**Background**

A plant runs handling robots that load machined parts, and repairs its own equipment. It needs a pneumatic two-finger parallel gripper that holds parts from outside and doesn't drop them when the air fails. The maker is a precision machining shop. It has no tooling for cast metal, and one fitter assembles each unit at a bench. Volume is 1,500 a year.

**Goals**

- Move both jaws in step, 13 mm each, closing within 0.1 s and repeating within 0.02 mm.
- Grip with 1,470 N in total (735 N a jaw) at 6 bar, and work on 4 to 6.5 bar.
- Keep at least 390 N of grip without air, for however long it is off.
- Handle 5.4 kg workpieces with fingers up to 145 mm long.
- Carry on each jaw 2,240 N along the finger, and moments of 95 Nm about the travel axis, 115 Nm about the thickness axis and 80 Nm about the finger axis.
- Take the plant's 4 mm round magnetic switches and M8 x 1 proximity switches.
- Let the plant's fitter renew wearing parts with hand tools and a bench press.

**Constraints**

- At most 140 mm long closed, 165 mm across the open jaws, 70 mm thick and 110 mm high, with switch holders and locating features; at most 2 kg.
- 5 to 90 °C, IP40, filtered air.
- Robot plate: four M8 on 82 x 45 mm, two of them diagonal with 12 mm centring sleeves. Some stations bolt through the broad side instead, with two M8, 82 mm apart.
- Fingers: two M6 a jaw, 24 mm apart, with 10 mm centring sleeves; the inner pair stands 60 mm apart when closed.
- Air through G1/8 ports, or through the robot plate without hoses.

# The design

**What the grip has to survive**

A 5.4 kg part weighs 53 N. At a finger friction of 0.1, the full 1,470 N holds 147 N. The harder cases are a failed supply and long fingers: 735 N at 145 mm is 107 Nm on a jaw's guide, close to the 115 Nm asked for.

**One piston for two jaws**

Two cylinders in line with the jaws would need 735 / 0.6 = 1,225 mm² each, a 40 mm bore before friction. They fit, but a rack and pinion must then keep the jaws in step, and its tooth play reaches the fingers. I choose one piston along the centre line, pulling a wedge with a T-shaped wing on each slope. Each wing runs in a slanted slot in its jaw, so one piece drives both jaws both ways.

The flanks stand at 42° to the piston's travel: 13 / tan 42° = 14.4 mm of stroke. With friction of 0.1 on flanks and guides, each newton at the piston gives 0.81 N at the jaws, with short fingers. At 50° that falls to 0.58, and the grip to about 1,180 N. At 30° the stroke grows by 8.1 mm. The body needs that twice, in the cylinder and above the wedge, and the gripper becomes 112 mm high over its sleeves.

**An oval cylinder**

The bore is 68 x 44 mm: π × 22² + 44 × 24 = 2,577 mm². A round bore of that area is 57 mm across. With the same 8 mm of wall on each side it makes a 73 mm body, over the limit. The oval also stops the piston from turning.

At 6 bar, air opens the jaws with 1,546 N. It closes them with 1,454 N, because the 14 mm rod takes area.

**Holding on without air**

A check valve would trap air, but a slow leak ends the grip. Springs don't leak. One large spring would lose everything if it broke, so there are four nests of two, coiled to opposite hands.

- Closed: 4 × (2.86 × 34.5 + 1.47 × 38.5) = 621 N; open, 871 N.
- Grip without air, less 40 N at the seals: (621 − 40) × 0.81 = 470 N, or 390 N with one outer spring broken.
- Grip at 6 bar: (1,454 + 621 − 40) × 0.81 = 1,650 N near closed, 1,850 N near open.
- Opening at 4 bar: 1,030 N of air against 998 N, from springs a tenth too strong plus seals. That margin is thin, so I can't add spring.

Outer wire stress with the jaws open is 1.17 × 8 × 140 × 15.1 / (π × 1.9³) = 920 MPa. The springs are therefore ground, shot peened and preset. Hollow guide pins keep them from buckling, and steel seats keep them off the aluminium.

**When only one jaw touches**

An off-centre workpiece puts the whole force on one wing. At 6.5 bar with the jaws open the piston pulls with 1,575 + 871 − 40 = 2,406 N, and the wing loads the rod sideways with 0.91 of that, 2,190 N. The load acts 23.9 mm beyond the middle of the rod's bush and 18.1 mm off its axis, so the pull takes out most of the tilt: 2,190 × 23.9 − 2,406 × 18.1 = 8,800 Nmm. The guide band on the piston is the second bearing, 33.1 mm behind the bush. The bush then carries 2,190 + 8,800 / 33.1 = 2,460 N, or 19 MPa on 14 x 9.4 mm. A PTFE-lined bronze bush takes about 140 MPa in slow sliding. The rod bends most just under the wedge's head, with (2,406 × 18.1 − 2,190 × 4) / 236 = 147 MPa. The corner there is drawn sharp: it needs a radius and a fatigue sum before release. Wedge and jaws are case-hardened 16MnCr5, ground where they slide.

**Jaws in an aluminium slot**

The two housings would weigh about 2.75 kg in steel, so they are 7075-T6, hard anodised. Each jaw is a 60 mm T-bar in a slot 30 mm wide at the flange and 20 mm at the neck. It is guided on its neck and on the flange's upper and lower faces, with 0.03 mm of play a side. Open, about 47 mm stays in the slot. There 115 Nm makes a couple of 3,670 N on 169 mm² of lip, 22 MPa on average. Longer jaws would lower this but use up the opened width.

**Milled bodies, coated fits**

Without casting tools, both housings are milled from plate. The 0.03 mm coat closes every slot and seat, so these are cut larger, and jaws are sorted to match their slot. The cylinder bore is polished before and after coating for its quad ring. The stepped joint closes on its inner face; the outer level is relieved by 0.15 mm so that it can't hold the seal open.

Piston, spacer and cams are milled, pins and magnet post turned, the cover laser cut. Only the switch clamp and switch stop are moulded, in glass-filled nylon.

**Air and switches**

G1/8 port A opens and B closes. Both also reach plugged M5 ports in the robot face. The exhaust passes a 3 mm duct: 37,200 mm³ in 0.1 s through 7.07 mm² is 53 m/s. A third M5 port can purge the wedge's room.

A magnet on a post follows the piston beside two switch grooves. A proximity switch in the end clamp looks through a window at an adjustable steel cam in the jaw. There are no cables or boards in the gripper.

**Bought parts**

Bush, guide tape, NBR seals, magnet and screws are catalogue items. The M8 piston screw gets 25 Nm, about 25,000 / (0.2 × 8) = 15.6 kN, which puts some 226 MPa on the rod's end.

**Assembly, and letting the springs down**

Bush and rod seal go in first, the bush pressed flush with the floor under the wedge, then the jaws from the ends. The wedge sinks from the jaw side and draws them in, and the cover closes the slot. From the robot side come pins, springs, spacer and piston. The piston screw has 23 mm of thread engaged, so it lets the springs down to about 270 N with 3 mm left. A press must keep the piston square on them. The spring housing follows with four M5 screws; two sleeves at the back let it fit one way only.

For service, those four screws expose the piston seal. The wedge's head rests on the floor of its well and keeps the springs captive until the press is ready.

**Check against the brief**

- Stroke and step: met, 13 mm each from one wedge.
- Closing time and repeatability: to be tested. Closing always loads the same flanks, which helps.
- Grip at 6 bar: met by calculation with short fingers, 1,650 N at the lower end. Long fingers tilt the jaws and add friction in the guides, which the 0.81 leaves out: at 145 mm and a friction of 0.1, the grip misses 1,470 N. With short fingers it holds up to a friction of 0.13, so grease is a service item.
- 4 to 6.5 bar: to be tested at 4 bar, where the 32 N to spare must also cover the jaws' friction under heavy fingers. The weight this allows must be worked out.
- Grip without air: met by calculation with short fingers and new springs, 470 N, or 420 N if they are a tenth too weak. How far they relax at 90 °C is still to be calculated. Missed at 145 mm when the springs alone close the jaws, as the same friction takes it below 390 N.
- 5.4 kg: met with air on short fingers, at rest: at 4 bar, 1,255 N holds 125 N against 53 N. That leaves 13 m/s² for the robot, whose acceleration the buyer must state; long fingers leave less. On 390 N alone, a plain finger needs a friction of 53 / 390 = 0.14; at the 0.1 assumed above, the part falls. So does any part over 390 × 0.1 = 39 N, about 4 kg, and on long fingers a lighter one still. The gripper may therefore be released for such parts only with fingers that carry them by shape, not by friction alone, which may take a set for each kind of part.
- 145 mm fingers: missed at full grip. Near open, before that friction, 925 N × 0.145 m = 134 Nm, above 115 Nm. At 6 bar the limit is 124 mm, at 6.5 bar 118 mm. Longer fingers need about 4.6 bar, which leaves some 1,370 N near closed, before that friction. More air force would overload the guide, and opening at 4 bar allows no more spring, so the buyer must answer before release: may 1,470 N and 390 N apply to short fingers, with a lower grip measured and stated for long ones?
- Jaw loads: open, the guide bears about 14 MPa on average under 2,240 N, and 22, 22 and 18 MPa under 95, 115 and 80 Nm; 7075-T6 yields near 480 MPa. The lips' bending isn't shown yet and needs a sum; wear to be tested.
- Switches: both kinds fit. One clamp is supplied; the other end is tapped for a second.
- Service: met with hand tools and a press for seals, guide band and springs; open for the rod's bush until its puller, not in the model yet, is drawn and tried. The hole below the bush is only 0.2 mm wider than its bore, so a worn bush can't be pressed out. Its seat is therefore 1.3 mm deeper than the bush, and a split hand puller with a hardened 0.9 mm lip, to be sold with the new bush, is meant to hook under it. With the bush's wall at 300 MPa, the press fit holds it with 300 / 8 × π × 16 × 10 × 0.15 = 2,800 N, about 150 MPa on the 0.4 mm of edge over the lip. The rod seal keeps 1 mm of wall on each side, which 6.5 bar bends with 0.65 × 3 × 1.6² / 1² = 5 MPa. New jaws must be ordered in the size step that matches the slot. The cover's label must be renewed if the cover comes off.
- Size: met, 127 mm closed over the clamp, 149 mm open, 60 mm thick, 95.7 mm high over the finger sleeves.
- Mass: 1.7 kg nominal, about 1.85 kg by adding up the pieces; met by estimate.
- 5 to 90 °C: to be tested; the magnet is neodymium of grade N42H, rated to 120 °C.
- IP40: missed as drawn, as the 8.5 mm switch windows and an open jaw's cam channel let in a 1 mm wire. Both need covers, then a test. The jaw slot has no wipers, so dusty cells need purge air.
- Mounting, fingers and air: met, but without hoses the robot plate must hold the O-rings, as the gripper's face has no seats for them. The sleeve seats behind the side holes leave 1.1 mm of wall to the vertical holes.
- 1,500 a year: suits milling, without casting tools.

Venting the air closes the jaws, so the cell must be guarded.

design.py (build123d, millimetres) builds the pieces and their assembly, and ends with product, the parts list, where each made piece names the folder of its shop programs. Its other words: bodies: what moves as one, the first standing still; joins: how the copies of a body hold; joints: a tree, each at 0 in the pose drawn; stops: copies that meet at the end of a range; loops: pins that close a linkage; springs: their two ends; order: each copy with the way it comes from, and how far; show: about six seconds of the product at work; stands: false if it is held, hung or bolted down; mounted: what a wall, door or bench holds; along: threaded on before the wire is fixed; in_place: wound, tied or threaded where it sits; carries: the load of its use; yearly: how many are made in a year; spec: the ratings, loads, sizes and flows of such a product; aside: pushed off its place meanwhile; drives: what moves each axis; tools: tool points with their payload; tolerances: datums, sizes and fits that matter, by piece. Part 1 of 2:

FILE: design.py
"""Two-finger pneumatic parallel gripper, size 125, with springs that keep an outside grip.

Gripper frame: X is the jaws' travel, +Y the port face, Z runs from the robot face to the jaws.
Air at port A drives the piston toward the jaws and opens them; air at port B and the springs close them.
"""
from math import cos, pi, radians, sin, sqrt, tan

from build123d import *


# Threads: major diameter, pitch, tap drill
M1_6, M2_5, M3 = (1.6, 0.35, 1.25), (2.5, 0.45, 2.05), (3, 0.5, 2.5)
M5, M6, M8 = (5, 0.8, 4.2), (6, 1, 5), (8, 1.25, 6.8)
G1_8 = (9.728, 0.907, 8.8)                          # ISO 228
LEAD, SMALL_LEAD = 0.5, 0.3                         # lead-in chamfers
DRILL_POINT, CHISEL = 140, 0.2
HARD_COAT = 0.03                                    # on both housings; it closes a hole or slot by as much, so fits are cut that much larger
CORNERS = ((-1, 1), (1, 1), (1, -1), (-1, -1))

# Body
LENGTH, WIDTH, HEIGHT = 125, 60, 92
FRONT = WIDTH / 2
BEVEL = 3.5
WAIST, SHOULDER_Z = 100, 56                         # the body's length between robot face and shoulders
JOINT_Z, TONGUE_Z = 30, 37                          # the two levels of the stepped joint
RECESS, TONGUE_GAP = 70, 0.3
EAR_Z = JOINT_Z - 0.15                              # the outer level is relieved, so that the sealing face always closes
BULGE_R, BULGE_BLEND = 26, 12                       # the tongue swells round the ends of the bore
PAD_PROUD, PAD_FLAT, PAD_R, PAD_Z = 3, 20, 12, 40   # a pad for a switch clamp on each end
PAD_X = WAIST / 2 + PAD_PROUD
WINDOW, WINDOW_X = 8.5, 54                          # an M8 proximity switch looks through the shoulder at the jaw
SWITCH_X = WINDOW_X + WINDOW / 2

# Mounting: M8 on 82 x 45 from the robot face, M6 through their cores from the jaw face, or M8 across
MOUNT_X, MOUNT_Y = 41, 22.5
MOUNTS = [(sx * MOUNT_X, sy * MOUNT_Y) for sx, sy in CORNERS]
CENTRED = MOUNTS[::2]                               # the diagonal pair that takes sleeves
MOUNT_SEAT, MOUNT_SEAT_DEPTH = 12, 4                # 12 H7 for the M8 centring sleeve
DOWELS, DOWEL = [(-MOUNT_X, 0), (MOUNT_X, 0)], 6    # 6 H7 for ISO 2338 pins
HEAD_BORE = 11                                      # ISO 4762 M6
CROSS_Z, CROSS, CROSS_BORE = 60, 9, 14              # ISO 4762 M8
CROSSES = [(-MOUNT_X, CROSS_Z), (MOUNT_X, CROSS_Z)]
MOUNT_THREAD, DOWEL_DEPTH, DOWEL_DRILLED = 18, 10, 11
HEAD_BORE_DEPTH, CROSS_BORE_DEPTH = 20, 30
BACK_SEAT_DEPTH = 3                                 # the sleeve seats on the back stop short of the M6 holes

# Housing joint: four M5 screws and two guide sleeves
TIE_Y, TIE_HOLE, TIE_BORE = 11, 5.5, 9
TIES = [(sx * MOUNT_X, sy * TIE_Y) for sx, sy in CORNERS]
TIE_LENGTH, TIE_SEAT_Z, TIE_THREAD, TIE_DRILLED = 25, 15, 11.5, 13
GUIDE, GUIDE_BORE, GUIDE_LENGTH = 10, 7, 11.6
GUIDE_SEAT_DEPTH, GUIDE_PLAY = 6, 0.06
GUIDES = MOUNTS[2:]                                 # both at the back: the spring housing goes on one way only

# Cylinder, an oval of 68 x 44, with its rod guide and seal grooves
BORE_R, BORE_FLAT, FLOOR_Z, BORE_LEAD_ANGLE = 22, 24, 5, 30
CHAMBER_R, ROOF_Z = 20, 47                          # spring chamber in the main housing
JOINT_CORD, JOINT_RING_R = 1.5, 23.45
JOINT_GROOVE, JOINT_GROOVE_DEPTH = 1.9, 1.15
ROD, ROD_PLAY, ROD_CORD, ROD_HOLE = 14, 0.04, 2, 14.2
ROD_GROOVE, ROD_GROOVE_WIDTH, ROD_GROOVE_Z = 17.4, 2.7, 48
BUSH, BUSH_LENGTH, BUSH_PRESS = 16, 10, 0.04        # ISO 3547 wrapped bush in a 16 H7 seat: it takes the wedge's side thrust
BUSH_HOLD = 1.3                                     # the seat is deeper than the bush, so that a puller's lip gets under it

# Air: G1/8 ports A and B in the port face, plugged M5 ports a and b in the robot face, a plugged M5 purge port
PORT_X, PORT_Z = 31.5, 45
PORTS = [(-PORT_X, PORT_Z), (PORT_X, PORT_Z)]
PORT_THREAD, PORT_DRILLED, PORT_LEAD = 7, 11, 0.2
DUCT_X, DUCT_Y = 31, 20
DIRECTS = [(-DUCT_X, -DUCT_Y), (DUCT_X, -DUCT_Y)]
PURGE_Z, PLUG_SUNK = 83.5, 0.2
PLUG_LENGTH, PLUG_THREAD, PLUG_DRILLED, PURGE_DEPTH = 5, 6.5, 8, 16
DUCTS = [(-DUCT_X, DUCT_Y), (DUCT_X, -DUCT_Y)]      # A and b cross the joint here
DUCT, DUCT_END_Z = 3, 6
DUCT_RING, DUCT_CORD, DUCT_SEAT, DUCT_SEAT_DEPTH = 3.5, 1, 5.7, 0.75
SCALLOP, SCALLOP_WIDTH, SCALLOP_REACH = 25, 3, 15.6   # side cuts that open a duct into a chamber

# C-grooves for 4 mm round magnetic switches, and the stop in the left one
GROOVES = (-3, 3)
GROOVE, GROOVE_Y, GROOVE_DRILLED_Z = 4.2, 27.3, 79.5
GROOVE_MOUTH, GROOVE_MOUTH_DEPTH, GROOVE_END_Z = 3.4, 2.2, 80.5
STOP_Z, STOP_LENGTH, STOP_PLAY = 62.5, 5, 0.2
STOP_SUNK, STOP_DISH, STOP_SCREW = 0.5, 0.4, 4
STOP_R = (GROOVE - STOP_PLAY) / 2
# the screw bears on the groove's floor and jacks the stop up against the lips
STOP_Y = GROOVE_Y + sqrt(GROOVE**2 - GROOVE_MOUTH**2) / 2 - sqrt(STOP_R**2 - GROOVE_MOUTH**2 / 4)
STOP_TOP = round(FRONT - STOP_SUNK - STOP_Y, 1)

# T-slot and jaws, as they stand when closed
STROKE = 13
NECK, FLANGE, SLOT_Z, LIP_Z = 20, 30, 69, 83.5
SLIDE_PLAY, FLANGE_GAP = 0.03, 0.2                  # a side, after coating
ROOT_R, LIP_CHAMFER = 0.5, 0.7                      # roots of the hardened pieces; the lips clear them
JAW_X, JAW_Z = 1.5, SLOT_Z + SLIDE_PLAY
JAW_LENGTH, JAW_PROUD, JAW_STEP_X = 60, 1, 22.5
FINGERS = (30, 54)                                  # M6 with centring sleeves 10 h6 x 6.2 x 6.65
SLEEVE, SLEEVE_BORE, SLEEVE_LENGTH = 10, 6.2, 6.65
SLEEVE_PLAY, SLEEVE_SEAT_DEPTH = 0.005, 4           # the middle of h6, a push fit in the ground 10 H7 seat
CHANNEL, CHANNEL_DEPTH = 12, 6                      # for a switching cam
CHANNEL_X, CHANNEL_R = 28, 4.5
FINGER_THREAD, FINGER_DRILLED = 13, 15

# Cover and labels
COVER_LENGTH, COVER_WIDTH, COVER_R, COVER_GAP = 44, 38, 3.5, 0.3
COVER_THICK = 2                                     # most of it lies in a seat
FINGER_GAP, LABEL_FILM = 0.5, 0.1                   # flat-footed fingers pass over the cover and its label
COVER_Z = HEIGHT + JAW_PROUD - FINGER_GAP - LABEL_FILM - COVER_THICK
COVER_SCREWS = [(sx * 14, sy * 13) for sx, sy in CORNERS]   # under the label
COVER_HOLE, COVER_SINK, COVER_SCREW = 2.9, 5.6, 6   # ISO 10642 M2.5
COVER_THREAD, COVER_DRILLED = 4.8, 5.5              # blind, so that the lips' sliding faces stay whole
LABEL_LENGTH, LABEL_WIDTH, LABEL_R = 36, 33, 0.5
PLATE_X, PLATE_Z, PLATE_LENGTH, PLATE_WIDTH = -32.5, 78, 43.5, 11
PLATE_GAP, PLATE_DEPTH, PLATE_FILM = 0.3, 0.4, 0.25

# The jaw's own sizes, from its inner end and its underside
JAW_NECK, JAW_FLANGE = NECK - 2 * SLIDE_PLAY, FLANGE - 2 * FLANGE_GAP
JAW_FLANGE_HEIGHT = LIP_Z - SLIDE_PLAY - JAW_Z
JAW_LOW, JAW_HEIGHT = COVER_Z - COVER_GAP - JAW_Z, HEIGHT + JAW_PROUD - JAW_Z
JAW_STEP = JAW_STEP_X - JAW_X

# Wedge hook, and the well in which it sinks
WEDGE_ANGLE = 42                                    # flanks to Z
TRAVEL = STROKE / tan(radians(WEDGE_ANGLE))
WEDGE_Z, WEDGE_TOP_Z, ROD_END_Z = 63.5, 75.5, 25.5
WEDGE_HEIGHT, ROD_LENGTH = WEDGE_TOP_Z - WEDGE_Z, WEDGE_Z - ROD_END_Z
WEDGE_LENGTH, WEDGE_WIDTH = 56, 14.5
WING_X = 19                                         # where the outer flank meets the top
WING, WEB, HOOK = 6, 7, 5                           # thickness of a wing, its web, and the jaw's lips behind it
FLANK_PLAY, WEDGE_GAP, WEB_GAP, HOOK_GAP = 0.03, 0.5, 0.6, 0.6
ROD_THREAD, ROD_DRILLED = 25.5, 29                  # deep, so that the screw lets the springs down through 23 mm
ROD_LEAD, ROD_LEAD_ANGLE, RELIEF, RELIEF_WIDTH = 1.5, 20, 13.4, 2
FLATS, FLAT_LENGTH, RUN_OUT_R = 12, 4, 8.5          # two flats on the rod's end clock the spacer; they stay short of the seal
WELL_LENGTH, WELL_WIDTH, WELL_R, WELL_Z = 64, 17.5, 5.5, WEDGE_Z - 0.5

# Piston and spacer
PISTON_PLAY = 0.35                                  # only the guide band and the quad ring touch the bore
PISTON_R = BORE_R - PISTON_PLAY
PISTON_HEIGHT = TONGUE_Z - TRAVEL - FLOOR_Z         # the cylinder's two ends stop the stroke
PISTON_TOP_Z = FLOOR_Z + PISTON_HEIGHT
PISTON_BOSS, PISTON_BOSS_HEIGHT, BOSS_SLOT = 24, 1, 5
QUAD, QUAD_SQUEEZE, QUAD_GROOVE, QUAD_Z = 2.62, 0.32, 3.3, 12
QUAD_ROOT_R = BORE_R - QUAD + QUAD_SQUEEZE
BAND, BAND_THICK, BAND_PLAY, BAND_JOINT = 4, 1.55, 0.05, 2   # ISO 10766 guide tape, the rod's second bearing
BAND_GROOVE, BAND_Z = 4.2, 5.5
BAND_ROOT_R = BORE_R - BAND_PLAY - BAND_THICK
SCREW_LENGTH, SCREW_HOLE, SCREW_BORE, SCREW_BORE_DEPTH = 35, 8.5, 15, 9.5
WASHER, WASHER_BORE, WASHER_THICK = 14, 8.7, 1      # bonded seal under the screw's head
SPACER, SPACER_R, SPACER_SUNK = (15, 17), 4, 2.5    # oblong, like its socket for the rod: it clocks the piston to the wedge
SOCKET_R, SOCKET_DEPTH, KEY_PLAY = 2.5, 3.5, 0.03
KEY_LIMIT = 0.01                                    # plus or minus, between the sides of each keyed fit and their middle, when finished
SPACER_Z = PISTON_TOP_Z - SPACER_SUNK
SPACER_LENGTH = ROD_END_Z + SOCKET_DEPTH - SPACER_Z

# A post on the piston carries the magnet from Z 46.5 to 61, along a switch that lies against the stop.
# Its pocket is on the port side only, so that a piston which is turned round won't go home
POST, POST_Y, POST_TOP_Z = 8, 14.5, 50
POST_HEIGHT = POST_TOP_Z - PISTON_TOP_Z
POST_SPIGOT, POST_SPIGOT_LENGTH, POST_PRESS = 5, 7, 0.03
POST_SEAT_DEPTH, POST_SEAT_DRILLED = 7.5, 8.5
POST_POCKET, POST_POCKET_Z = 9, 65.5
MAGNET, MAGNET_LENGTH, MAGNET_SEAT, MAGNET_DEPTH = 6, 6, 6.1, 6.5

# The springs give 620 N with the jaws closed and 870 N with them open. Corrected shear runs from 650 to 920 MPa in the
# outer ones and from 690 to 950 in the inner, 46% of the wire's strength; peened, they have a fatigue reserve of 1.27.
# Four nests of two, coiled to opposite hands, stand between steel seats on guide pins
SPRING_X, SPRING_Y = 16, 9.2
SPRINGS = [(sx * SPRING_X, sy * SPRING_Y) for sx, sy in CORNERS]
SPRING, SPRING_WIRE, SPRING_COILS, SPRING_FREE = 17, 1.9, 13.5, 86
INNER, INNER_WIRE, INNER_COILS, INNER_FREE = 12.7, 1.4, 18.5, 90
SPRING_POCKET, SPRING_FLOOR_Z, SPRING_ROOF_Z = 17.5, 8, 61
SEAT, SEAT_BORE, SEAT_THICK = 17.2, 9, 0.5
PIN, PIN_BORE, PIN_LENGTH = 9.5, 7.5, 37
PIN_HEAD, PIN_HEAD_THICK = 17.3, 1
SPRING_FOOT_Z = SPRING_FLOOR_Z + SEAT_THICK
SPRING_FITTED = SPRING_ROOF_Z - PIN_HEAD_THICK - SPRING_FOOT_Z

# Slit clamp for the user's M8 x 1 proximity switch, on the left pad; the right pad is tapped for a second one
CLAMP_THICK, CLAMP_WIDTH, CLAMP_R, CLAMP_DRAFT = 11.5, 21.5, 1, 0.6
CLAMP_HEIGHT, CLAMP_Z = SHOULDER_Z - PAD_Z, (PAD_Z + SHOULDER_Z) / 2
CLAMP_BORE, CLAMP_SLIT = 8, 1
CLAMP_SCREW_Y, CLAMP_SCREW_PITCH = 6.6, 7.6
CLAMP_FIXINGS = [*[(-CLAMP_SCREW_Y, s * CLAMP_SCREW_PITCH / 2) for s in (-1, 1)], (CLAMP_SCREW_Y, 0)]   # the third draws the slit shut
CLAMP_HOLE, CLAMP_HEAD_BORE, CLAMP_HEAD_DEPTH, CLAMP_SCREW = 3.2, 5.7, 3, 14
PAD_THREAD, PAD_DRILLED = 6.5, 7.5

# The left target stands under its switch for the first 3 mm of the stroke (closed), the right for the last 3 mm (open).
# Two threads and the slot move a target through 14 mm; the outer screw is reached through the window with the jaws open.
# A switching cam in each jaw
CAM_THREADS, CAM_SETTING = (38.5, 45.5), 7
CAM_TARGET_X = 55                                   # the target's inner edge while it signals
CAM_LENGTH, CAM_WIDTH, CAM_HEIGHT = 19, CHANNEL - 2 * ROOT_R, 5.5
CAM_TAIL, CAM_TARGET, CAM_SLOT = 2.2, 6, 3.4
CAM_TAIL_LENGTH = CAM_LENGTH - CAM_TARGET
CAM_CORNER, CAM_NOSE = 3, 1                         # the tail clears the channel's round end
CAM_SCREW, CAM_THREAD, CAM_DRILLED = 6, 5, 6.5

STAND = (Align.CENTER, Align.CENTER, Align.MIN)
HANG = (Align.CENTER, Align.CENTER, Align.MAX)


def from_jaws(z, points):
    return Locations(*[Plane((x, y, z), z_dir=(0, 0, 1)) for x, y in points])


def from_robot(z, points):
    return Locations(*[Plane((x, y, z), z_dir=(0, 0, -1)) for x, y in points])


def from_side(y, points):
    return Locations(*[Plane((x, y, z), z_dir=(0, y, 0)) for x, z in points])


def hole(d, depth, lead=0):
    """A hole into the current faces, with a 45 degree lead-in."""
    Cylinder(d / 2, depth, align=HANG, mode=Mode.SUBTRACT)
    if lead:
        Cone(d / 2, d / 2 + lead, lead, align=HANG, mode=Mode.SUBTRACT)


def drilled(d, depth):
    """A hole that ends in the drill's point."""
    hole(d, depth)
    with Locations((0, 0, -depth)):
        Cone(CHISEL / 2, d / 2, (d - CHISEL) / 2 / tan(radians(DRILL_POINT / 2)), align=HANG, mode=Mode.SUBTRACT)


def tapped(thread, depth, core_depth, lead=0):
    drilled(thread[2], core_depth)
    hole(thread[0], depth, lead)


def oval(r):
    """The cylinder's outline, or one parallel to it."""
    with BuildSketch() as s:
        SlotCenterToCenter(BORE_FLAT, 2 * r)
    return s.sketch


def slot_outline():
    """The T-slot's section: Y across, Z up."""
    half = [(FLANGE / 2, SLOT_Z), (FLANGE / 2, LIP_Z), (NECK / 2 + LIP_CHAMFER, LIP_Z), (NECK / 2, LIP_Z + LIP_CHAMFER), (NECK / 2, HEIGHT)]
    return [*[(-y, z) for y, z in half[::-1]], *half]


def guide_outline():
    with BuildSketch() as s:
        Rectangle(LENGTH, WIDTH)
        chamfer(s.vertices(), BEVEL)
    return s.sketch


def pad_outline():
    """The waist with a raised pad on each end, blended in by hollow flanks."""
    foot = PAD_FLAT / 2 + sqrt(PAD_R**2 - (PAD_R - PAD_PROUD) ** 2)
    with BuildSketch() as s:
        with BuildLine():
            RadiusArc((WAIST / 2, -foot), (PAD_X, -PAD_FLAT / 2), PAD_R)
            Line((PAD_X, -PAD_FLAT / 2), (PAD_X, PAD_FLAT / 2))
            RadiusArc((PAD_X, PAD_FLAT / 2), (WAIST / 2, foot), PAD_R)
            Line((WAIST / 2, foot), (WAIST / 2, -foot))
        make_face()
        mirror(about=Plane.YZ)
        Rectangle(WAIST, WIDTH)
    return s.sketch


def tongue_outline(gap, width=WIDTH):
    """The recess in the main housing; with a gap, the tongue that enters it."""
    with BuildSketch() as s:
        Rectangle(RECESS - 2 * gap, width)
        SlotCenterToCenter(BORE_FLAT, 2 * (BULGE_R - gap))
        fillet([v for v in s.vertices() if abs(v.Y) < BORE_R], BULGE_BLEND + gap)
    return s.sketch


def scallop_centre(x, y):
    """Centre of the side cut that reaches from the oval's end to the duct at x, y."""
    end = Vector(BORE_FLAT / 2 if x > 0 else -BORE_FLAT / 2, 0)
    centre = end + (Vector(x, y) - end).normalized() * SCALLOP_REACH
    return centre.X, centre.Y


def flank_plane(x=0, z=0):
    """On the right wing's outer flank, seen from an origin at x, z: X square to the flank, Z up its slope."""
    a = radians(WEDGE_ANGLE)
    return Plane((WING_X - x, 0, WEDGE_TOP_Z - z), x_dir=(cos(a), 0, sin(a)), z_dir=(-sin(a), 0, cos(a)))


def make_main_housing():
    with BuildPart() as p:
        # guide section, bevelled toward the jaws
        extrude(Pos(Z=SHOULDER_Z) * guide_outline(), HEIGHT - SHOULDER_Z)
        with BuildSketch(Plane.YZ):
            Polygon((FRONT, HEIGHT - BEVEL), (FRONT, HEIGHT), (FRONT - BEVEL, HEIGHT), align=None)
            mirror(about=Plane.YZ)
        extrude(amount=LENGTH / 2, both=True, mode=Mode.SUBTRACT)
        # waist, pads and the recess for the spring housing
        with Locations((0, 0, JOINT_Z)):
            Box(WAIST, WIDTH, PAD_Z - JOINT_Z, align=STAND)
        extrude(Pos(Z=PAD_Z) * pad_outline(), SHOULDER_Z - PAD_Z, dir=(0, 0, 1))
        extrude(Pos(Z=JOINT_Z) * tongue_outline(0), TONGUE_Z - JOINT_Z, mode=Mode.SUBTRACT)
        # T-slot with a lead-in at each mouth, cover seat and the well in which the wedge sinks
        with BuildSketch(Plane.YZ):
            Polygon(*slot_outline(), align=None)
        extrude(amount=LENGTH / 2, both=True, mode=Mode.SUBTRACT)
        ends = p.edges().filter_by(lambda e: abs(e.center().X) > LENGTH / 2 - 1e-3)
        chamfer([e for e in ends if abs(e.center().Y) < FLANGE / 2 + 1 and e.center().Z > SHOULDER_Z + 1], SMALL_LEAD)
        with BuildSketch(Plane.XY.offset(COVER_Z)):
            RectangleRounded(COVER_LENGTH + 2 * COVER_GAP, COVER_WIDTH + 2 * COVER_GAP, COVER_R + COVER_GAP)
        extrude(amount=HEIGHT - COVER_Z, mode=Mode.SUBTRACT)
        with from_jaws(COVER_Z, COVER_SCREWS):
            tapped(M2_5, COVER_THREAD, COVER_DRILLED)
        with BuildSketch(Plane.XY.offset(WELL_Z)):
            RectangleRounded(WELL_LENGTH, WELL_WIDTH, WELL_R)
        extrude(amount=SLOT_Z - WELL_Z, mode=Mode.SUBTRACT)
        # spring chamber, the magnet post's pocket, the rod bush's seat and the seal grooves
        extrude(Pos(Z=TONGUE_Z) * oval(CHAMBER_R), ROOF_Z - TONGUE_Z, mode=Mode.SUBTRACT)
        with from_robot(ROOF_Z, SPRINGS):
            hole(SPRING_POCKET, SPRING_ROOF_Z - ROOF_Z, SMALL_LEAD)
        with from_robot(ROOF_Z, [(0, POST_Y)]):
            hole(POST_POCKET, POST_POCKET_Z - ROOF_Z, SMALL_LEAD)
        with from_jaws(WELL_Z, [(0, 0)]):
            hole(BUSH, BUSH_LENGTH + BUSH_HOLD, LEAD)
            hole(ROD_HOLE, WELL_Z - ROOF_Z)
        with Locations((0, 0, ROD_GROOVE_Z)):
            Cylinder(ROD_GROOVE / 2, ROD_GROOVE_WIDTH, align=STAND, mode=Mode.SUBTRACT)
        groove = oval(JOINT_RING_R + JOINT_GROOVE / 2) - oval(JOINT_RING_R - JOINT_GROOVE / 2)
        extrude(Pos(Z=TONGUE_Z) * groove, JOINT_GROOVE_DEPTH, mode=Mode.SUBTRACT)
        # air: A goes down through the joint, B and b into the spring chamber, purge air into the slot
        with from_side(FRONT, PORTS):
            hole(G1_8[2], PORT_DRILLED)
            hole(G1_8[0], PORT_THREAD, PORT_LEAD)
        with from_robot(TONGUE_Z, DUCTS):
            drilled(DUCT, PORT_Z - TONGUE_Z)
        with Locations(*[(*scallop_centre(DUCT_X, y), PORT_Z) for y in (DUCT_Y, -DUCT_Y)]):
            Cylinder(SCALLOP / 2, SCALLOP_WIDTH, mode=Mode.SUBTRACT)
        with from_side(FRONT, [(0, PURGE_Z)]):
            tapped(M5, PLUG_THREAD, PLUG_DRILLED, SMALL_LEAD)
            drilled(DUCT, PURGE_DEPTH)
        # mounting and joint holes
        with from_jaws(HEIGHT, MOUNTS):
            hole(HEAD_BORE, HEAD_BORE_DEPTH)
            hole(M8[2], HEIGHT - JOINT_Z)
        with from_robot(JOINT_Z, GUIDES):
            hole(GUIDE, GUIDE_SEAT_DEPTH, SMALL_LEAD)
        with from_robot(JOINT_Z, TIES):
            tapped(M5, TIE_THREAD, TIE_DRILLED, SMALL_LEAD)
        with from_side(FRONT, CROSSES):
            hole(CROSS_BORE, CROSS_BORE_DEPTH, SMALL_LEAD)
            hole(CROSS, WIDTH)
        with from_side(-FRONT, CROSSES):
            hole(MOUNT_SEAT, BACK_SEAT_DEPTH, SMALL_LEAD)
        # switch grooves and the name plate's recess
        with from_robot(TONGUE_Z, [(x, GROOVE_Y) for x in GROOVES]):
            drilled(GROOVE, GROOVE_DRILLED_Z - TONGUE_Z)
        with BuildSketch(Plane.XZ.offset(-FRONT)):
            with Locations(*[(x, (JOINT_Z + GROOVE_END_Z) / 2) for x in GROOVES]):
                SlotOverall(GROOVE_END_Z - JOINT_Z, GROOVE_MOUTH, rotation=90)
        extrude(amount=GROOVE_MOUTH_DEPTH, mode=Mode.SUBTRACT)
        with BuildSketch(Plane.XZ.offset(-FRONT)):
            with Locations((PLATE_X, PLATE_Z)):
                SlotOverall(PLATE_LENGTH + 2 * PLATE_GAP, PLATE_WIDTH + 2 * PLATE_GAP)
        extrude(amount=PLATE_DEPTH, mode=Mode.SUBTRACT)
        # at each end, a window and three threads for a switch clamp
        for s in (-1, 1):
            with Locations((s * (WINDOW_X + LENGTH / 2) / 2, 0, SHOULDER_Z)):
                Box(LENGTH / 2 - WINDOW_X, WINDOW, SLOT_Z - SHOULDER_Z, align=STAND, mode=Mode.SUBTRACT)
            with Locations(*[Plane((s * PAD_X, y, CLAMP_Z + z), z_dir=(s, 0, 0)) for y, z in CLAMP_FIXINGS]):
                tapped(M3, PAD_THREAD, PAD_DRILLED)
    return p.part


def make_spring_housing():
    with BuildPart() as p:
        Box(WAIST, WIDTH, EAR_Z, align=STAND)
        extrude(Pos(Z=EAR_Z) * tongue_outline(TONGUE_GAP), TONGUE_Z - EAR_Z)
        # the polished bore, with a lead-in for the quad ring
        extrude(Pos(Z=FLOOR_Z) * oval(BORE_R), TONGUE_Z - FLOOR_Z, mode=Mode.SUBTRACT)
        lead = LEAD / tan(radians(BORE_LEAD_ANGLE))
        extrude(Pos(Z=TONGUE_Z - lead) * oval(BORE_R), lead, taper=-BORE_LEAD_ANGLE, mode=Mode.SUBTRACT)
        # air: A and a come in under the piston, b passes through to the main housing
        with from_jaws(TONGUE_Z, DUCTS):
            hole(DUCT_SEAT, DUCT_SEAT_DEPTH)
            drilled(DUCT, TONGUE_Z - DUCT_END_Z)
        with from_robot(0, DIRECTS):
            tapped(M5, PLUG_THREAD, PLUG_DRILLED, SMALL_LEAD)
        with Locations(*[(*scallop_centre(-DUCT_X, y), FLOOR_Z) for y in (DUCT_Y, -DUCT_Y)]):
            Cylinder(SCALLOP / 2, SCALLOP_WIDTH, align=STAND, mode=Mode.SUBTRACT)
        # robot face
        with from_robot(0, MOUNTS):
            hole(M8[2], JOINT_Z)
            hole(M8[0], MOUNT_THREAD, SMALL_LEAD)
        with from_robot(0, CENTRED):
            hole(MOUNT_SEAT, MOUNT_SEAT_DEPTH, SMALL_LEAD)
        with from_robot(0, DOWELS):
            hole(DOWEL, DOWEL_DEPTH, SMALL_LEAD)
            drilled(DOWEL - 0.2, DOWEL_DRILLED)
        with from_robot(0, TIES):
            hole(TIE_BORE, TIE_SEAT_Z, SMALL_LEAD)
            hole(TIE_HOLE, JOINT_Z)
        with from_jaws(EAR_Z, GUIDES):
            hole(GUIDE, GUIDE_SEAT_DEPTH, SMALL_LEAD)
        # switch grooves
        with Locations(*[(x, GROOVE_Y, 0) for x in GROOVES]):
            Cylinder(GROOVE / 2, TONGUE_Z, align=STAND, mode=Mode.SUBTRACT)
        with Locations(*[(x, FRONT, 0) for x in GROOVES]):
            Box(GROOVE_MOUTH, 2 * GROOVE_MOUTH_DEPTH, TONGUE_Z, align=STAND, mode=Mode.SUBTRACT)
    return p.part


def jaw_section():
    """A T with round roots and chamfered corners: Y across, Z up from the underside."""
    with BuildSketch() as s:
        Rectangle(JAW_FLANGE, JAW_FLANGE_HEIGHT, align=(Align.CENTER, Align.MIN))
        Rectangle(JAW_NECK, JAW_HEIGHT, align=(Align.CENTER, Align.MIN))
        chamfer([v for v in s.vertices() if abs(v.X) > NECK / 2 or v.Y > JAW_LOW], LEAD)
        fillet([v for v in s.vertices() if abs(v.X) < NECK / 2 and v.Y < JAW_LOW], ROOT_R)
    return s.sketch


def make_base_jaw():
    with BuildPart() as p:
        # T-bar with a lead-in all round both ends, stepped down under the cover
        extrude(Plane.YZ * jaw_section(), JAW_LENGTH, dir=(1, 0, 0))
        chamfer(p.faces().filter_by(Plane.YZ).edges(), LEAD)
        with BuildSketch(Plane.XZ) as step:
            top = JAW_HEIGHT - LEAD
            Polygon((0, JAW_LOW), (JAW_STEP, JAW_LOW), (JAW_STEP, top), (JAW_STEP + 2 * LEAD, top + 2 * LEAD), (0, top + 2 * LEAD), align=None)
            fillet(step.vertices().sort_by_distance((JAW_STEP, JAW_LOW))[0], ROOT_R)
        extrude(amount=NECK, both=True, mode=Mode.SUBTRACT)
        # slanted T-slot: room for the wing, its web, and the wedge's core under the lips
        under_wing = -WING - FLANK_PLAY
        beside = (Align.MAX, Align.CENTER)
        with BuildSketch(flank_plane(JAW_X, JAW_Z)):
            with Locations((FLANK_PLAY, 0)):
                RectangleRounded(WING + 2 * FLANK_PLAY, WEDGE_WIDTH + 2 * WEDGE_GAP, ROOT_R, align=beside)
            with Locations((under_wing, 0)):
                Rectangle(HOOK, WEB + 2 * WEB_GAP, align=beside)
            with Locations((under_wing - HOOK, 0)):
                RectangleRounded(JAW_HEIGHT, WEDGE_WIDTH + 2 * WEDGE_GAP, ROOT_R, align=beside)
        extrude(amount=JAW_LENGTH, both=True, mode=Mode.SUBTRACT)
        # finger holes
        with from_jaws(JAW_HEIGHT, [(x - JAW_X, 0) for x in FINGERS]):
            hole(SLEEVE, SLEEVE_SEAT_DEPTH, SMALL_LEAD)
            tapped(M6, FINGER_THREAD, FINGER_DRILLED)
        seats = p.edges().filter_by(GeomType.CIRCLE).filter_by(lambda e: abs(e.radius - SLEEVE / 2) < 1e-3)
        fillet(seats.group_by(Axis.Z)[0], ROOT_R)
        # channel and threads for a switching cam
        with BuildSketch():
            with Locations((CHANNEL_X - JAW_X, 0)):
                RectangleRounded(JAW_LENGTH, CHANNEL, CHANNEL_R, align=(Align.MIN, Align.CENTER))
        extrude(amount=CHANNEL_DEPTH, mode=Mode.SUBTRACT)
        floor = p.faces().filter_by(Plane.XY).sort_by_distance((CAM_THREADS[0], 0, CHANNEL_DEPTH))[0]
        fillet(floor.edges().sort_by(Axis.X)[:-1], ROOT_R)
        with from_robot(CHANNEL_DEPTH, [(x - JAW_X, 0) for x in CAM_THREADS]):
            tapped(M3, CAM_THREAD, CAM_DRILLED)
    return p.part


def wedge_outline():
    """Side view of the head: a roof whose slopes are the wings' outer flanks."""
    eave = WEDGE_HEIGHT - (WEDGE_LENGTH / 2 - WING_X) / tan(radians(WEDGE_ANGLE))
    half = [(WEDGE_LENGTH / 2, 0), (WEDGE_LENGTH / 2, eave), (WING_X, WEDGE_HEIGHT)]
    return [*half, *[(-x, z) for x, z in half[::-1]]]


def flat_cuts():
    """Side view of what the rod's two flats take away; their round run-outs lead the seal on."""
    with BuildSketch() as s:
        with Locations(*[(side * ((FLATS - KEY_PLAY) / 2 + 2 * RUN_OUT_R), FLAT_LENGTH - ROD_LENGTH - RUN_OUT_R) for side in (-1, 1)]):
            RectangleRounded(4 * RUN_OUT_R, 4 * RUN_OUT_R, RUN_OUT_R)
    return s.sketch


def make_wedge_hook():
    """Origin: under the head, on the rod's axis."""
    r, slope = (ROD - ROD_PLAY) / 2, tan(radians(ROD_LEAD_ANGLE))
    with BuildPart() as p:
        with BuildSketch(Plane.XZ):
            Polygon(*wedge_outline(), align=None)
        extrude(amount=WEDGE_WIDTH / 2, both=True)
        # a groove for each of the jaws' lips leaves a T-wing on each slope
        with BuildSketch(flank_plane(0, WEDGE_Z)):
            with Locations(*[(-WING, s * (WEB + WEDGE_WIDTH) / 2) for s in (-1, 1)]):
                RectangleRounded(HOOK + HOOK_GAP, WEDGE_WIDTH, ROOT_R, align=(Align.MAX, Align.CENTER))
        grooves = extrude(amount=WEDGE_LENGTH, both=True, mode=Mode.SUBTRACT)
        mirror(grooves, about=Plane.YZ, mode=Mode.SUBTRACT)
        # rod, with a grinding relief and a lead-in for its seal
        with BuildSketch(Plane.XZ):
            Polygon((0, 0), (0, -ROD_LENGTH), (r - ROD_LEAD * slope, -ROD_LENGTH), (r, ROD_LEAD - ROD_LENGTH),
                    (r, -RELIEF_WIDTH), (RELIEF / 2, (r - RELIEF / 2) / slope - RELIEF_WIDTH), (RELIEF / 2, 0), align=None)
        revolve(axis=Axis.Z)
        extrude(Plane.XZ * flat_cuts(), ROD, both=True, mode=Mode.SUBTRACT)
        with from_robot(-ROD_LENGTH, [(0, 0)]):
            tapped(M8, ROD_THREAD, ROD_DRILLED, SMALL_LEAD)
    return p.part


def oblong(length, width, r, grow=0):
    with BuildSketch() as s:
        RectangleRounded(length + 2 * grow, width + 2 * grow, r + grow)
    return s.sketch


def oblong_seat(size, r, top, depth):
    """A seat on the rod's axis that locates and clocks, with a 45 degree lead-in."""
    extrude(Pos(Z=top) * oblong(*size, r), -depth, mode=Mode.SUBTRACT)
    extrude(Pos(Z=top) * oblong(*size, r, SMALL_LEAD), -SMALL_LEAD, taper=45, mode=Mode.SUBTRACT)


def make_piston():
    """Origin: the face of the stop boss."""
    with BuildPart() as p:
        extrude(Pos(Z=PISTON_BOSS_HEIGHT) * oval(PISTON_R), PISTON_HEIGHT - PISTON_BOSS_HEIGHT)
        chamfer(p.edges().filter_by(Plane.XY), LEAD)
        for z, width, root in ((QUAD_Z, QUAD_GROOVE, QUAD_ROOT_R), (BAND_Z, BAND_GROOVE, BAND_ROOT_R)):
            extrude(Pos(Z=z - width / 2) * (oval(BORE_R) - oval(root)), width, mode=Mode.SUBTRACT)
        # the boss stops the piston clear of the floor; its slot vents the screw's room
        Cylinder(PISTON_BOSS / 2, PISTON_BOSS_HEIGHT, align=STAND)
        Box(2 * PISTON_BOSS, BOSS_SLOT, PISTON_BOSS_HEIGHT, align=STAND, mode=Mode.SUBTRACT)
        with from_robot(0, [(0, 0)]):
            hole(SCREW_BORE, SCREW_BORE_DEPTH, SMALL_LEAD)
            hole(SCREW_HOLE, PISTON_HEIGHT)
        oblong_seat(SPACER, SPACER_R, PISTON_HEIGHT, SPACER_SUNK)
        with from_jaws(PISTON_HEIGHT, SPRINGS):
            hole(SPRING_POCKET, PISTON_TOP_Z - SPRING_FLOOR_Z, SMALL_LEAD)
        with from_jaws(PISTON_HEIGHT, [(0, POST_Y)]):
            hole(POST_SPIGOT, POST_SEAT_DEPTH, SMALL_LEAD)
            drilled(POST_SPIGOT - 0.2, POST_SEAT_DRILLED)
    return p.part


def make_spacer():
    with BuildPart() as p:
        extrude(oblong(*SPACER, SPACER_R, -KEY_PLAY / 2), SPACER_LENGTH)
        chamfer(p.faces().filter_by(Plane.XY).edges(), SMALL_LEAD)
        oblong_seat((FLATS, ROD), SOCKET_R, SPACER_LENGTH, SOCKET_DEPTH)
        Cylinder(SCREW_HOLE / 2, SPACER_LENGTH, align=STAND, mode=Mode.SUBTRACT)
    return p.part


def make_magnet_post():
    """Origin: the shoulder that stands on the piston."""
    with BuildPart() as p:
        Cylinder(POST / 2, POST_HEIGHT, align=STAND)
        Cylinder((POST_SPIGOT + POST_PRESS) / 2, POST_SPIGOT_LENGTH, align=HANG)
        rims = p.edges().filter_by(GeomType.CIRCLE).sort_by(Axis.Z)
        chamfer([rims[0], rims[-1]], SMALL_LEAD)
        with Locations((0, 0, POST_HEIGHT)):
            hole(MAGNET_SEAT, MAGNET_DEPTH, SMALL_LEAD)
    return p.part


def make_spring_guide_pin():
    """Hollow; its head is the spring's steel seat in the housing."""
    with BuildPart() as p:
        Cylinder(PIN / 2, PIN_LENGTH, align=STAND)
        chamfer(p.edges().sort_by(Axis.Z)[-1], LEAD)
        Cylinder(PIN_HEAD / 2, PIN_HEAD_THICK, align=STAND)
        chamfer(p.edges().sort_by(Axis.Z)[0], SMALL_LEAD)
        Cylinder(PIN_BORE / 2, PIN_LENGTH, align=STAND, mode=Mode.SUBTRACT)
    return p.part


def ring(outside, inside, length):
    with BuildPart() as p:
        Cylinder(outside / 2, length, align=STAND)
        Cylinder(inside / 2, length, align=STAND, mode=Mode.SUBTRACT)
    return p.part


def make_closing_spring():
    # the room that the coil takes at its fitted length
    return ring(SPRING, SPRING - 2 * SPRING_WIRE, SPRING_FITTED)


def make_inner_spring():
    # the room that the coil takes at its fitted length
    return ring(INNER, INNER - 2 * INNER_WIRE, SPRING_FITTED)


def make_spring_seat():
    """Hard steel between the springs' ends and the piston."""
    return ring(SEAT, SEAT_BORE, SEAT_THICK)


def sleeve(outside, inside, length, lead):
    with BuildPart() as p:
        Cylinder(outside / 2, length, align=STAND)
        Cylinder(inside / 2, length, align=STAND, mode=Mode.SUBTRACT)
        chamfer(p.edges().filter_by(GeomType.CIRCLE), lead)
    return p.part


def make_centring_sleeve():
    return sleeve(SLEEVE - SLEEVE_PLAY, SLEEVE_BORE, SLEEVE_LENGTH, LEAD)


def make_guide_sleeve():
    return sleeve(GUIDE - GUIDE_PLAY, GUIDE_BORE, GUIDE_LENGTH, SMALL_LEAD)


def make_cover():
    with BuildPart() as p:
        with BuildSketch():
            RectangleRounded(COVER_LENGTH, COVER_WIDTH, COVER_R)
        extrude(amount=COVER_THICK)
        with from_jaws(COVER_THICK, COVER_SCREWS):
            hole(COVER_HOLE, COVER_THICK, (COVER_SINK - COVER_HOLE) / 2)
    return p.part


def make_cover_label():
    with BuildPart() as p:
        with BuildSketch():
            RectangleRounded(LABEL_LENGTH, LABEL_WIDTH, LABEL_R)
        extrude(amount=LABEL_FILM)
    return p.part


def make_name_plate():
    with BuildPart() as p:
        with BuildSketch():
            SlotOverall(PLATE_LENGTH, PLATE_WIDTH)
        extrude(amount=PLATE_FILM)
    return p.part


def stop_blank():
    """Origin: on the axis of its round part, which runs along Y; Z looks out of the groove."""
    with BuildPart() as p:
        with BuildSketch(Plane.XZ):
            Circle(STOP_R)
            Rectangle(GROOVE_MOUTH - STOP_PLAY, STOP_TOP, align=(Align.CENTER, Align.MIN))
        extrude(amount=STOP_LENGTH / 2, both=True)
    return p.part


def make_sensor_stop():
    with BuildPart() as p:
        add(stop_blank())
        with Locations((0, 0, STOP_TOP)):
            hole(M1_6[0], STOP_TOP + GROOVE / 2, STOP_DISH)
    return p.part


def make_switching_cam():
    """Origin: the tail's end, on the face that lies on the jaw."""
    along = (Align.MIN, Align.CENTER, Align.MIN)
    with BuildPart() as p:
        Box(CAM_LENGTH, CAM_WIDTH, CAM_HEIGHT, align=along)
        chamfer(p.edges().filter_by(Axis.Z).group_by(Axis.X)[0], CAM_CORNER)
        chamfer(p.edges().filter_by(Axis.Z).group_by(Axis.X)[-1], CAM_NOSE)
        with Locations((0, 0, CAM_TAIL)):
            Box(CAM_TAIL_LENGTH, CAM_WIDTH, CAM_HEIGHT, align=along, mode=Mode.SUBTRACT)
        with BuildSketch():
            with Locations((CAM_TAIL_LENGTH / 2, 0)):
                SlotCenterToCenter(CAM_SETTING, CAM_SLOT)
        extrude(amount=CAM_TAIL, mode=Mode.SUBTRACT)
    return p.part


def clamp_bore(reach):
    """The switch's bore and the slit, along X."""
    with BuildPart() as p:
        with BuildSketch(Plane.YZ):
            with Locations((0, SWITCH_X - PAD_X)):
                Circle(CLAMP_BORE / 2)
                Rectangle(CLAMP_WIDTH / 2 + 1, CLAMP_SLIT, align=(Align.MIN, Align.CENTER))
        extrude(amount=reach, both=True)
    return p.part


def clamp_blank():
    """Origin: the middle of the face that lies on the pad; Z looks away from it, and the switch lies along X."""
    with BuildPart() as p:
        with BuildSketch():
            Rectangle(CLAMP_HEIGHT, CLAMP_WIDTH)
        extrude(amount=CLAMP_THICK, taper=CLAMP_DRAFT)
        fillet(p.edges().group_by(Axis.Z)[1] + p.edges().group_by(Axis.Z)[2], CLAMP_R)
    return p.part


def make_sensor_clamp():
    blank, bore = clamp_blank(), clamp_bore(CLAMP_HEIGHT)
    with BuildPart() as p:
        add(blank)
        add(bore, mode=Mode.SUBTRACT)
        with from_jaws(CLAMP_THICK, [(z, y) for y, z in CLAMP_FIXINGS]):
            for d, depth in ((CLAMP_HEAD_BORE, CLAMP_HEAD_DEPTH), (CLAMP_HOLE, CLAMP_THICK)):
                Cone(d / 2, d / 2 + depth * tan(radians(CLAMP_DRAFT)), depth, align=HANG, mode=Mode.SUBTRACT)
    return p.part


# Bought parts
def socket(key, depth):
    with BuildSketch() as s:
        RegularPolygon(key / 2, 6, major_radius=False)
    return extrude(s.sketch, -depth, mode=Mode.PRIVATE)


def cap_screw(d, length, head, key):
    """ISO 4762."""
    recess = Pos(Z=d) * socket(key, 0.55 * d)
    with BuildPart() as p:
        Cylinder(head / 2, d, align=STAND)
        Cylinder(d / 2, length, align=HANG)
        rims = p.edges().filter_by(GeomType.CIRCLE).sort_by(Axis.Z)
        chamfer([rims[0], rims[-1]], d / 12)
        add(recess, mode=Mode.SUBTRACT)
    return p.part


def set_screw(d, length, key):
    """ISO 4026."""
    recess = socket(key, 0.39 * length)
    with BuildPart() as p:
        Cylinder(d / 2, length, align=HANG)
        chamfer(p.edges().sort_by(Axis.Z)[0], 0.12 * d)
        add(recess, mode=Mode.SUBTRACT)
    return p.part


def make_cover_screw():
    """ISO 10642."""
    recess = socket(1.5, 1.1)
    with BuildPart() as p:
        Cone(M2_5[0] / 2, COVER_SINK / 2, (COVER_SINK - M2_5[0]) / 2, align=HANG)
        Cylinder(M2_5[0] / 2, COVER_SCREW, align=HANG)
        chamfer(p.edges().sort_by(Axis.Z)[0], M2_5[0] / 10)
        add(recess, mode=Mode.SUBTRACT)
    return p.part


def make_cam_screw():
    """ISO 7380: its low head stays out of the switch's range."""
    head, height, rim, crown, dome = 5.7, 1.65, 0.25, 2.5, 3
    recess = Pos(Z=height) * socket(2, 1)
    with BuildPart() as p:
        with BuildSketch(Plane.XZ):
            with BuildLine():
                Polyline((crown / 2, height), (0, height), (0, 0), (head / 2, 0), (head / 2, rim))
                RadiusArc((head / 2, rim), (crown / 2, height), -dome)
            make_face()
        revolve(axis=Axis.Z)
        Cylinder(M3[0] / 2, CAM_SCREW, align=HANG)
        chamfer(p.edges().sort_by(Axis.Z)[0], 0.12 * M3[0])
        add(recess, mode=Mode.SUBTRACT)
    return p.part


def o_ring(bore, cord):
    with BuildPart() as p:
        Torus((bore + cord) / 2, cord / 2)
    return p.part


def oval_ring(r, section):
    """A round seal as it lies in an oval groove: its section is swept along the oval."""
    with BuildPart() as p:
        sweep(Plane((BORE_FLAT / 2, r, 0), x_dir=(0, 1, 0), z_dir=(1, 0, 0)) * section, oval(r).wire())
    return p.part


def make_joint_seal():
    with BuildSketch() as s:
        Circle(JOINT_CORD / 2)
    return oval_ring(JOINT_RING_R, s.sketch)


def make_quad_ring():
    lobe = QUAD / 5
    with BuildSketch() as s:
        Rectangle(QUAD - lobe, QUAD - lobe)
        with GridLocations(QUAD - 2 * lobe, QUAD - 2 * lobe, 2, 2):
            Circle(lobe)
    return oval_ring(QUAD_ROOT_R + QUAD / 2, s.sketch)


def make_guide_band():
    """Cut from tape, with a slanted gap between its ends."""
    with BuildPart() as p:
        extrude(oval(BAND_ROOT_R + BAND_THICK) - oval(BAND_ROOT_R), BAND / 2, both=True)
        with Locations((0, -BORE_R, 0)):
            Box(BAND_JOINT, 4 * BAND, 4 * BAND, rotation=(0, 45, 0), mode=Mode.SUBTRACT)
    return p.part


def make_rod_bush():
    return sleeve(BUSH + BUSH_PRESS, ROD, BUSH_LENGTH, SMALL_LEAD)


def make_bonded_seal():
    return ring(WASHER, WASHER_BORE, WASHER_THICK)


def make_magnet():
    with BuildPart() as p:
        Cylinder(MAGNET / 2, MAGNET_LENGTH, align=STAND)
        chamfer(p.edges().filter_by(GeomType.CIRCLE), 0.15)
    return p.part


LYING = Pos(0, HEIGHT, FRONT) * Rot(90, 0, 0)
LEFT, RIGHT, UP, JAW_SIDE, ROBOT_SIDE = [-1, 0, 0], [1, 0, 0], [0, 0, 1], [0, -1, 0], [0, 1, 0]
TURNED, FLIPPED, ON_FRONT, ON_LEFT = Rot(0, 0, 180), Rot(180, 0, 0), Rot(-90, 0, 0), Rot(0, -90, 0)


def at(x, y, z):
    return LYING * Pos(x, y, z)


def point(x, y, z):
    return list(at(x, y, z).position)

if __name__ == "__main__":
    jaw, centring, guide = make_base_jaw(), make_centring_sleeve(), make_guide_sleeve()
    pin, spring, inner, seat = make_spring_guide_pin(), make_closing_spring(), make_inner_spring(), make_spring_seat()
    cam, cam_screw, cover_screw = make_switching_cam(), make_cam_screw(), make_cover_screw()
    tie, clamp_screw = cap_screw(M5[0], TIE_LENGTH, 8.5, 4), cap_screw(M3[0], CLAMP_SCREW, 5.5, 2.5)
    plug, duct_seal = set_screw(M5[0], PLUG_LENGTH, 2.5), o_ring(DUCT_RING, DUCT_CORD)
    head_z = FLOOR_Z + SCREW_BORE_DEPTH - WASHER_THICK
    sleeve_z, channel_z = HEIGHT + JAW_PROUD - SLEEVE_SEAT_DEPTH, JAW_Z + CHANNEL_DEPTH
    cam_x, clamp_head_x = CAM_TARGET_X - CAM_TAIL_LENGTH, PAD_X + CLAMP_THICK - CLAMP_HEAD_DEPTH
    assembly = Compound(children=[
        LYING * make_main_housing(),  # Main housing-1
        LYING * make_spring_housing(),  # Spring housing-1
        at(JAW_X, 0, JAW_Z) * jaw,  # Base jaw-1
        at(-JAW_X, 0, JAW_Z) * TURNED * jaw,  # Base jaw-2
        *[at(s * x, 0, sleeve_z) * centring for s in (1, -1) for x in FINGERS],  # Centring sleeve
        at(0, 0, WEDGE_Z) * make_wedge_hook(),  # Wedge hook-1
        at(0, 0, SPACER_Z) * make_spacer(),  # Spacer-1
        at(0, 0, FLOOR_Z) * make_piston(),  # Piston-1
        at(0, 0, head_z) * make_bonded_seal(),  # Bonded seal-1
        at(0, 0, head_z) * FLIPPED * cap_screw(M8[0], SCREW_LENGTH, 13, 6),  # Piston screw-1
        at(0, 0, FLOOR_Z + QUAD_Z) * make_quad_ring(),  # Quad ring-1
        at(0, 0, FLOOR_Z + BAND_Z) * make_guide_band(),  # Guide band-1
        at(0, POST_Y, PISTON_TOP_Z) * make_magnet_post(),  # Magnet post-1
        at(0, POST_Y, POST_TOP_Z - MAGNET_DEPTH) * make_magnet(),  # Magnet-1
        *[at(x, y, SPRING_ROOF_Z) * FLIPPED * pin for x, y in SPRINGS],  # Spring guide pin
        *[at(x, y, SPRING_FOOT_Z) * spring for x, y in SPRINGS],  # Closing spring
        *[at(x, y, SPRING_FOOT_Z) * inner for x, y in SPRINGS],  # Inner spring
        *[at(x, y, SPRING_FLOOR_Z) * seat for x, y in SPRINGS],  # Spring seat
        at(0, 0, WELL_Z - BUSH_LENGTH) * make_rod_bush(),  # Rod bush-1
        at(0, 0, ROD_GROOVE_Z + ROD_GROOVE_WIDTH / 2) * o_ring(ROD, ROD_CORD),  # Rod seal-1
        at(0, 0, TONGUE_Z + JOINT_GROOVE_DEPTH / 2) * make_joint_seal(),  # Joint seal-1
        *[at(x, y, TONGUE_Z - DUCT_SEAT_DEPTH / 2) * duct_seal for x, y in DUCTS],  # Duct seal
        *[at(x, y, JOINT_Z + GUIDE_SEAT_DEPTH - GUIDE_LENGTH) * guide for x, y in GUIDES],  # Guide sleeve
        *[at(x, y, TIE_SEAT_Z) * FLIPPED * tie for x, y in TIES],  # Housing screw
        *[at(x, y, PLUG_SUNK) * FLIPPED * plug for x, y in DIRECTS],  # Port plug
        at(0, FRONT - PLUG_SUNK, PURGE_Z) * ON_FRONT * plug,  # Port plug-3
        at(0, 0, COVER_Z) * make_cover(),  # Cover-1
        *[at(x, y, COVER_Z + COVER_THICK) * cover_screw for x, y in COVER_SCREWS],  # Cover screw
        at(0, 0, COVER_Z + COVER_THICK) * make_cover_label(),  # Cover label-1
        at(PLATE_X, FRONT - PLATE_DEPTH, PLATE_Z) * ON_FRONT * make_name_plate(),  # Name plate-1
        at(GROOVES[0], STOP_Y, STOP_Z) * ON_FRONT * make_sensor_stop(),  # Sensor stop-1
        at(GROOVES[0], GROOVE_Y - GROOVE / 2 + STOP_SCREW, STOP_Z) * ON_FRONT * set_screw(M1_6[0], STOP_SCREW, 0.7),  # Stop screw-1
        at(-cam_x, 0, channel_z) * TURNED * FLIPPED * cam,  # Switching cam-1
        at(cam_x - STROKE, 0, channel_z) * FLIPPED * cam,  # Switching cam-2
        *[at(x, 0, channel_z - CAM_TAIL) * FLIPPED * cam_screw for x in (-CAM_THREADS[1], CAM_THREADS[0])],  # Cam screw
        at(-PAD_X, 0, CLAMP_Z) * ON_LEFT * make_sensor_clamp(),  # Sensor clamp-1
        *[at(-clamp_head_x, y, CLAMP_Z + z) * ON_LEFT * clamp_screw for y, z in CLAMP_FIXINGS],  # Clamp screw
    ])


def copies(name, count):
    return [f"{name}-{k + 1}" for k in range(count)]


def keyed_faces(size, z, play=0):
    """The limits of an oblong's four sides; those across X come first."""
    x, y = ((s - play) / 2 for s in size)
    return [{"at": [*side, z], "place": KEY_LIMIT} for side in ((x, 0), (-x, 0), (0, y), (0, -y))]


# At 6 bar the piston gives 1455 N closing and 1545 N opening; at 4 bar, 1030 N opens it against springs 10% too strong.
# Flanks, guides, rod and bore get PTFE grease. With a friction of 0.1 and 40 N at the seals, both jaws together grip
# with 1645 N near closed and 1850 N near open (rated 1470 N), and with 470 N or more on the springs alone (rated 390 N).
BAR, MOST_BAR = 6, 6.5
FINGER_LENGTH, FINGER_X = 145, sum(FINGERS) / 2     # the longest finger, and the middle of its seat
ROLL_NM, PITCH_NM, YAW_NM = 95, 115, 80             # what a jaw's guide is rated for
PISTON_AREA = pi * BORE_R**2 + 2 * BORE_R * BORE_FLAT
CLOSING_AREA = PISTON_AREA - pi * ROD**2 / 4
OLIVE = "#cbc79b anodised aluminium"
SLOPE_X, SLOPE_Z = sin(radians(WEDGE_ANGLE)), cos(radians(WEDGE_ANGLE))
HOOK_Z = (SLOT_Z + WEDGE_TOP_Z) / 2
HOOK_X = WING_X + (WEDGE_TOP_Z - HOOK_Z) * SLOPE_X / SLOPE_Z - WING / 2 / SLOPE_Z

product = {
    "name": "Pneumatic parallel gripper, size 125, spring-held outside grip",
    "yearly": 1500,
    "pieces": {
        "Main housing": {"folder": "main_housing", "material": "aluminium 7075-T6", "finish": OLIVE},
        "Spring housing": {"folder": "spring_housing", "material": "aluminium 7075-T6", "finish": OLIVE},
        "Base jaw": {"folder": "base_jaw", "material": "case-hardening steel 16MnCr5", "finish": "#505155 blackened steel"},
        "Wedge hook": {"folder": "wedge_hook", "material": "case-hardening steel 16MnCr5", "finish": "steel"},
        "Piston": {"folder": "piston", "material": "aluminium 7075-T6", "finish": "aluminium"},
        "Spacer": {"folder": "spacer", "material": "steel C45", "finish": "blackened steel"},
        "Spring guide pin": {"folder": "spring_guide_pin", "material": "free-cutting steel 11SMnPb30", "finish": "blackened steel"},
        "Closing spring": {"folder": "closing_spring", "material": "spring steel", "finish": "steel"},
        "Inner spring": {"folder": "inner_spring", "material": "spring steel", "finish": "steel"},
        "Spring seat": {"folder": "spring_seat", "material": "spring steel", "finish": "steel"},
        "Magnet post": {"folder": "magnet_post", "material": "aluminium 6061-T6", "finish": "aluminium"},
        "Centring sleeve": {"folder": "centring_sleeve", "material": "stainless steel 303", "finish": "stainless steel"},
        "Guide sleeve": {"folder": "guide_sleeve", "material": "stainless steel 303", "finish": "stainless steel"},
        "Cover": {"folder": "cover", "material": "stainless steel 304", "finish": "#90918b stainless steel"},
        "Cover label": {"folder": "cover_label", "material": "PET", "finish": "#7f8cc8 plastic"},
        "Name plate": {"folder": "name_plate", "material": "PET", "finish": "#3f7fcf plastic"},
        "Sensor stop": {"folder": "sensor_stop", "material": "PA6-GF30", "finish": "#3a3a3e plastic"},
        "Sensor clamp": {"folder": "sensor_clamp", "material": "PA6-GF30", "finish": "#28282b plastic"},
        "Switching cam": {"folder": "switching_cam", "material": "free-cutting steel 11SMnPb30", "finish": "blackened steel"},
        "Piston screw": {"bought": f"ISO4762 M8x{SCREW_LENGTH}", "finish": "blackened steel"},
        "Housing screw": {"bought": f"ISO4762 M5x{TIE_LENGTH}", "finish": "blackened steel"},
        "Cover screw": {"bought": f"ISO10642 M2.5x{COVER_SCREW}", "finish": "stainless steel"},
        "Cam screw": {"bought": f"ISO7380 M3x{CAM_SCREW}", "finish": "stainless steel"},
        "Clamp screw": {"bought": f"ISO4762 M3x{CLAMP_SCREW}", "finish": "stainless steel"},
        "Port plug": {"bought": f"ISO4026 M5x{PLUG_LENGTH}", "finish": "zinc steel"},
        "Stop screw": {"bought": f"ISO4026 M1.6x{STOP_SCREW}", "finish": "zinc steel"},
        "Magnet": {"bought": f"MAGNET {MAGNET}x{MAGNET_LENGTH}"},   # neodymium N42H, rated to 120 °C
        "Rod seal": {"bought": f"ORING {ROD}x{ROD_CORD}", "material": "rubber NBR"},
        "Duct seal": {"bought": f"ORING {DUCT_RING}x{DUCT_CORD}", "material": "rubber NBR"},
        "Joint seal": {"bought": f"O-ring 60 x {JOINT_CORD} NBR 70", "material": "rubber NBR", "finish": "black rubber"},
        "Quad ring": {"bought": f"quad ring 53.64 x {QUAD} NBR 70", "material": "rubber NBR", "finish": "black rubber"},
        "Guide band": {"bought": f"guide tape {BAND} x {BAND_THICK}, PTFE with bronze, cut to length", "material": "PTFE", "finish": "#6b5a44 plastic"},
        "Rod bush": {"bought": f"wrapped plain bush ISO 3547 {ROD} x {BUSH} x {BUSH_LENGTH}, bronze with a PTFE lining", "material": "phosphor bronze", "finish": "bronze"},
        "Bonded seal": {"bought": "bonded sealing washer M8, 8.7 x 14 x 1, steel with an NBR lip", "material": "steel", "finish": "zinc steel"},
    },
    "bodies": {
        "housing": ["Main housing-1", "Spring housing-1"],
        "piston": ["Piston-1", "Spacer-1", "Wedge hook-1", "Piston screw-1", "Bonded seal-1", "Quad ring-1", "Guide band-1",
                   "Magnet post-1", "Magnet-1", *copies("Spring seat", 4)],
        "right jaw": ["Base jaw-1", "Centring sleeve-1", "Centring sleeve-2", "Switching cam-2", "Cam screw-2"],
        "left jaw": ["Base jaw-2", "Centring sleeve-3", "Centring sleeve-4", "Switching cam-1", "Cam screw-1"],
    },
    "joins": [
        # the sleeves are pushed in by hand and stay by their grease until a finger is bolted over them
        *[[name, f"Base jaw-{k // 2 + 1}", "rests"] for k, name in enumerate(copies("Centring sleeve", 4))],
        ["Rod bush-1", "Main housing-1", "press"],
        ["Magnet post-1", "Piston-1", "press"],
        ["Magnet-1", "Magnet post-1", "glue"],
        # thread sealant keeps the plugs tight and in place; medium threadlocker holds the screws
        *[[name, "Spring housing-1", "glue"] for name in copies("Port plug", 2)],
        *[[name, "Main housing-1", "glue"] for name in ["Port plug-3", *copies("Housing screw", 4), *copies("Cover screw", 4)]],
        ["Piston screw-1", "Wedge hook-1", "glue"],
        ["Cam screw-1", "Base jaw-2", "glue"],
        ["Cam screw-2", "Base jaw-1", "glue"],
        ["Name plate-1", "Main housing-1", "glue"],
        ["Cover label-1", "Cover-1", "glue"],
    ],
    "joints": [
        {"name": "piston", "type": "slide", "on": "housing", "moves": "piston", "at": point(0, 0, ROOF_Z), "axis": JAW_SIDE, "range": [0, TRAVEL]},
        {"name": "right jaw", "type": "slide", "on": "housing", "moves": "right jaw", "at": point(FINGERS[0], 0, LIP_Z), "axis": RIGHT, "range": [0, STROKE]},
        {"name": "left jaw", "type": "slide", "on": "housing", "moves": "left jaw", "at": point(-FINGERS[0], 0, LIP_Z), "axis": LEFT, "range": [0, STROKE]},
    ],
    "stops": [
        {"joint": "piston", "at": 0, "between": ["Piston-1", "Spring housing-1"]},
        {"joint": "piston", "at": TRAVEL, "between": ["Piston-1", "Main housing-1"]},
    ],
    "loops": [{"between": [name, "piston"], "type": "slot", "at": point(s * HOOK_X, 0, HOOK_Z), "axis": UP, "along": [-s * SLOPE_X, -SLOPE_Z, 0]}
              for name, s in (("right jaw", 1), ("left jaw", -1))],
    "springs": [{"copy": name, "from": ["piston", point(x, y, SPRING_FOOT_Z)], "to": ["housing", point(x, y, SPRING_FOOT_Z + SPRING_FITTED)]}
                for kind in ("Closing spring", "Inner spring") for name, (x, y) in zip(copies(kind, 4), SPRINGS)],
    # Supply: filtered air at 4 to 6.5 bar from an outside 5/2 valve to ports A and B; the gripper has no electrics.
    # Venting both ports lets the springs close the jaws, so a stop that dumps the air pinches: the cell is guarded.
    "drives": [{"joint": "piston", "by": ["Spring housing-1", "Piston-1"], "rated": round(CLOSING_AREA * BAR / 10),
                "peak": round(CLOSING_AREA * MOST_BAR / 10), "speed": round(TRAVEL / 0.08)}],
    "tools": [{"on": "Main housing-1", "at": point(0, 0, HEIGHT + JAW_PROUD), "payload_kg": 5.4}],
    "order": [
        {"put": ["Main housing-1"]},
        # pressed flush with the well's floor, by a bar that lands on the floor beside the seat
        {"put": ["Rod bush-1"], "from": JAW_SIDE, "travel": 45},
        # folded to pass the rod's hole
        {"put": ["Rod seal-1"], "from": ROBOT_SIDE, "travel": 30},
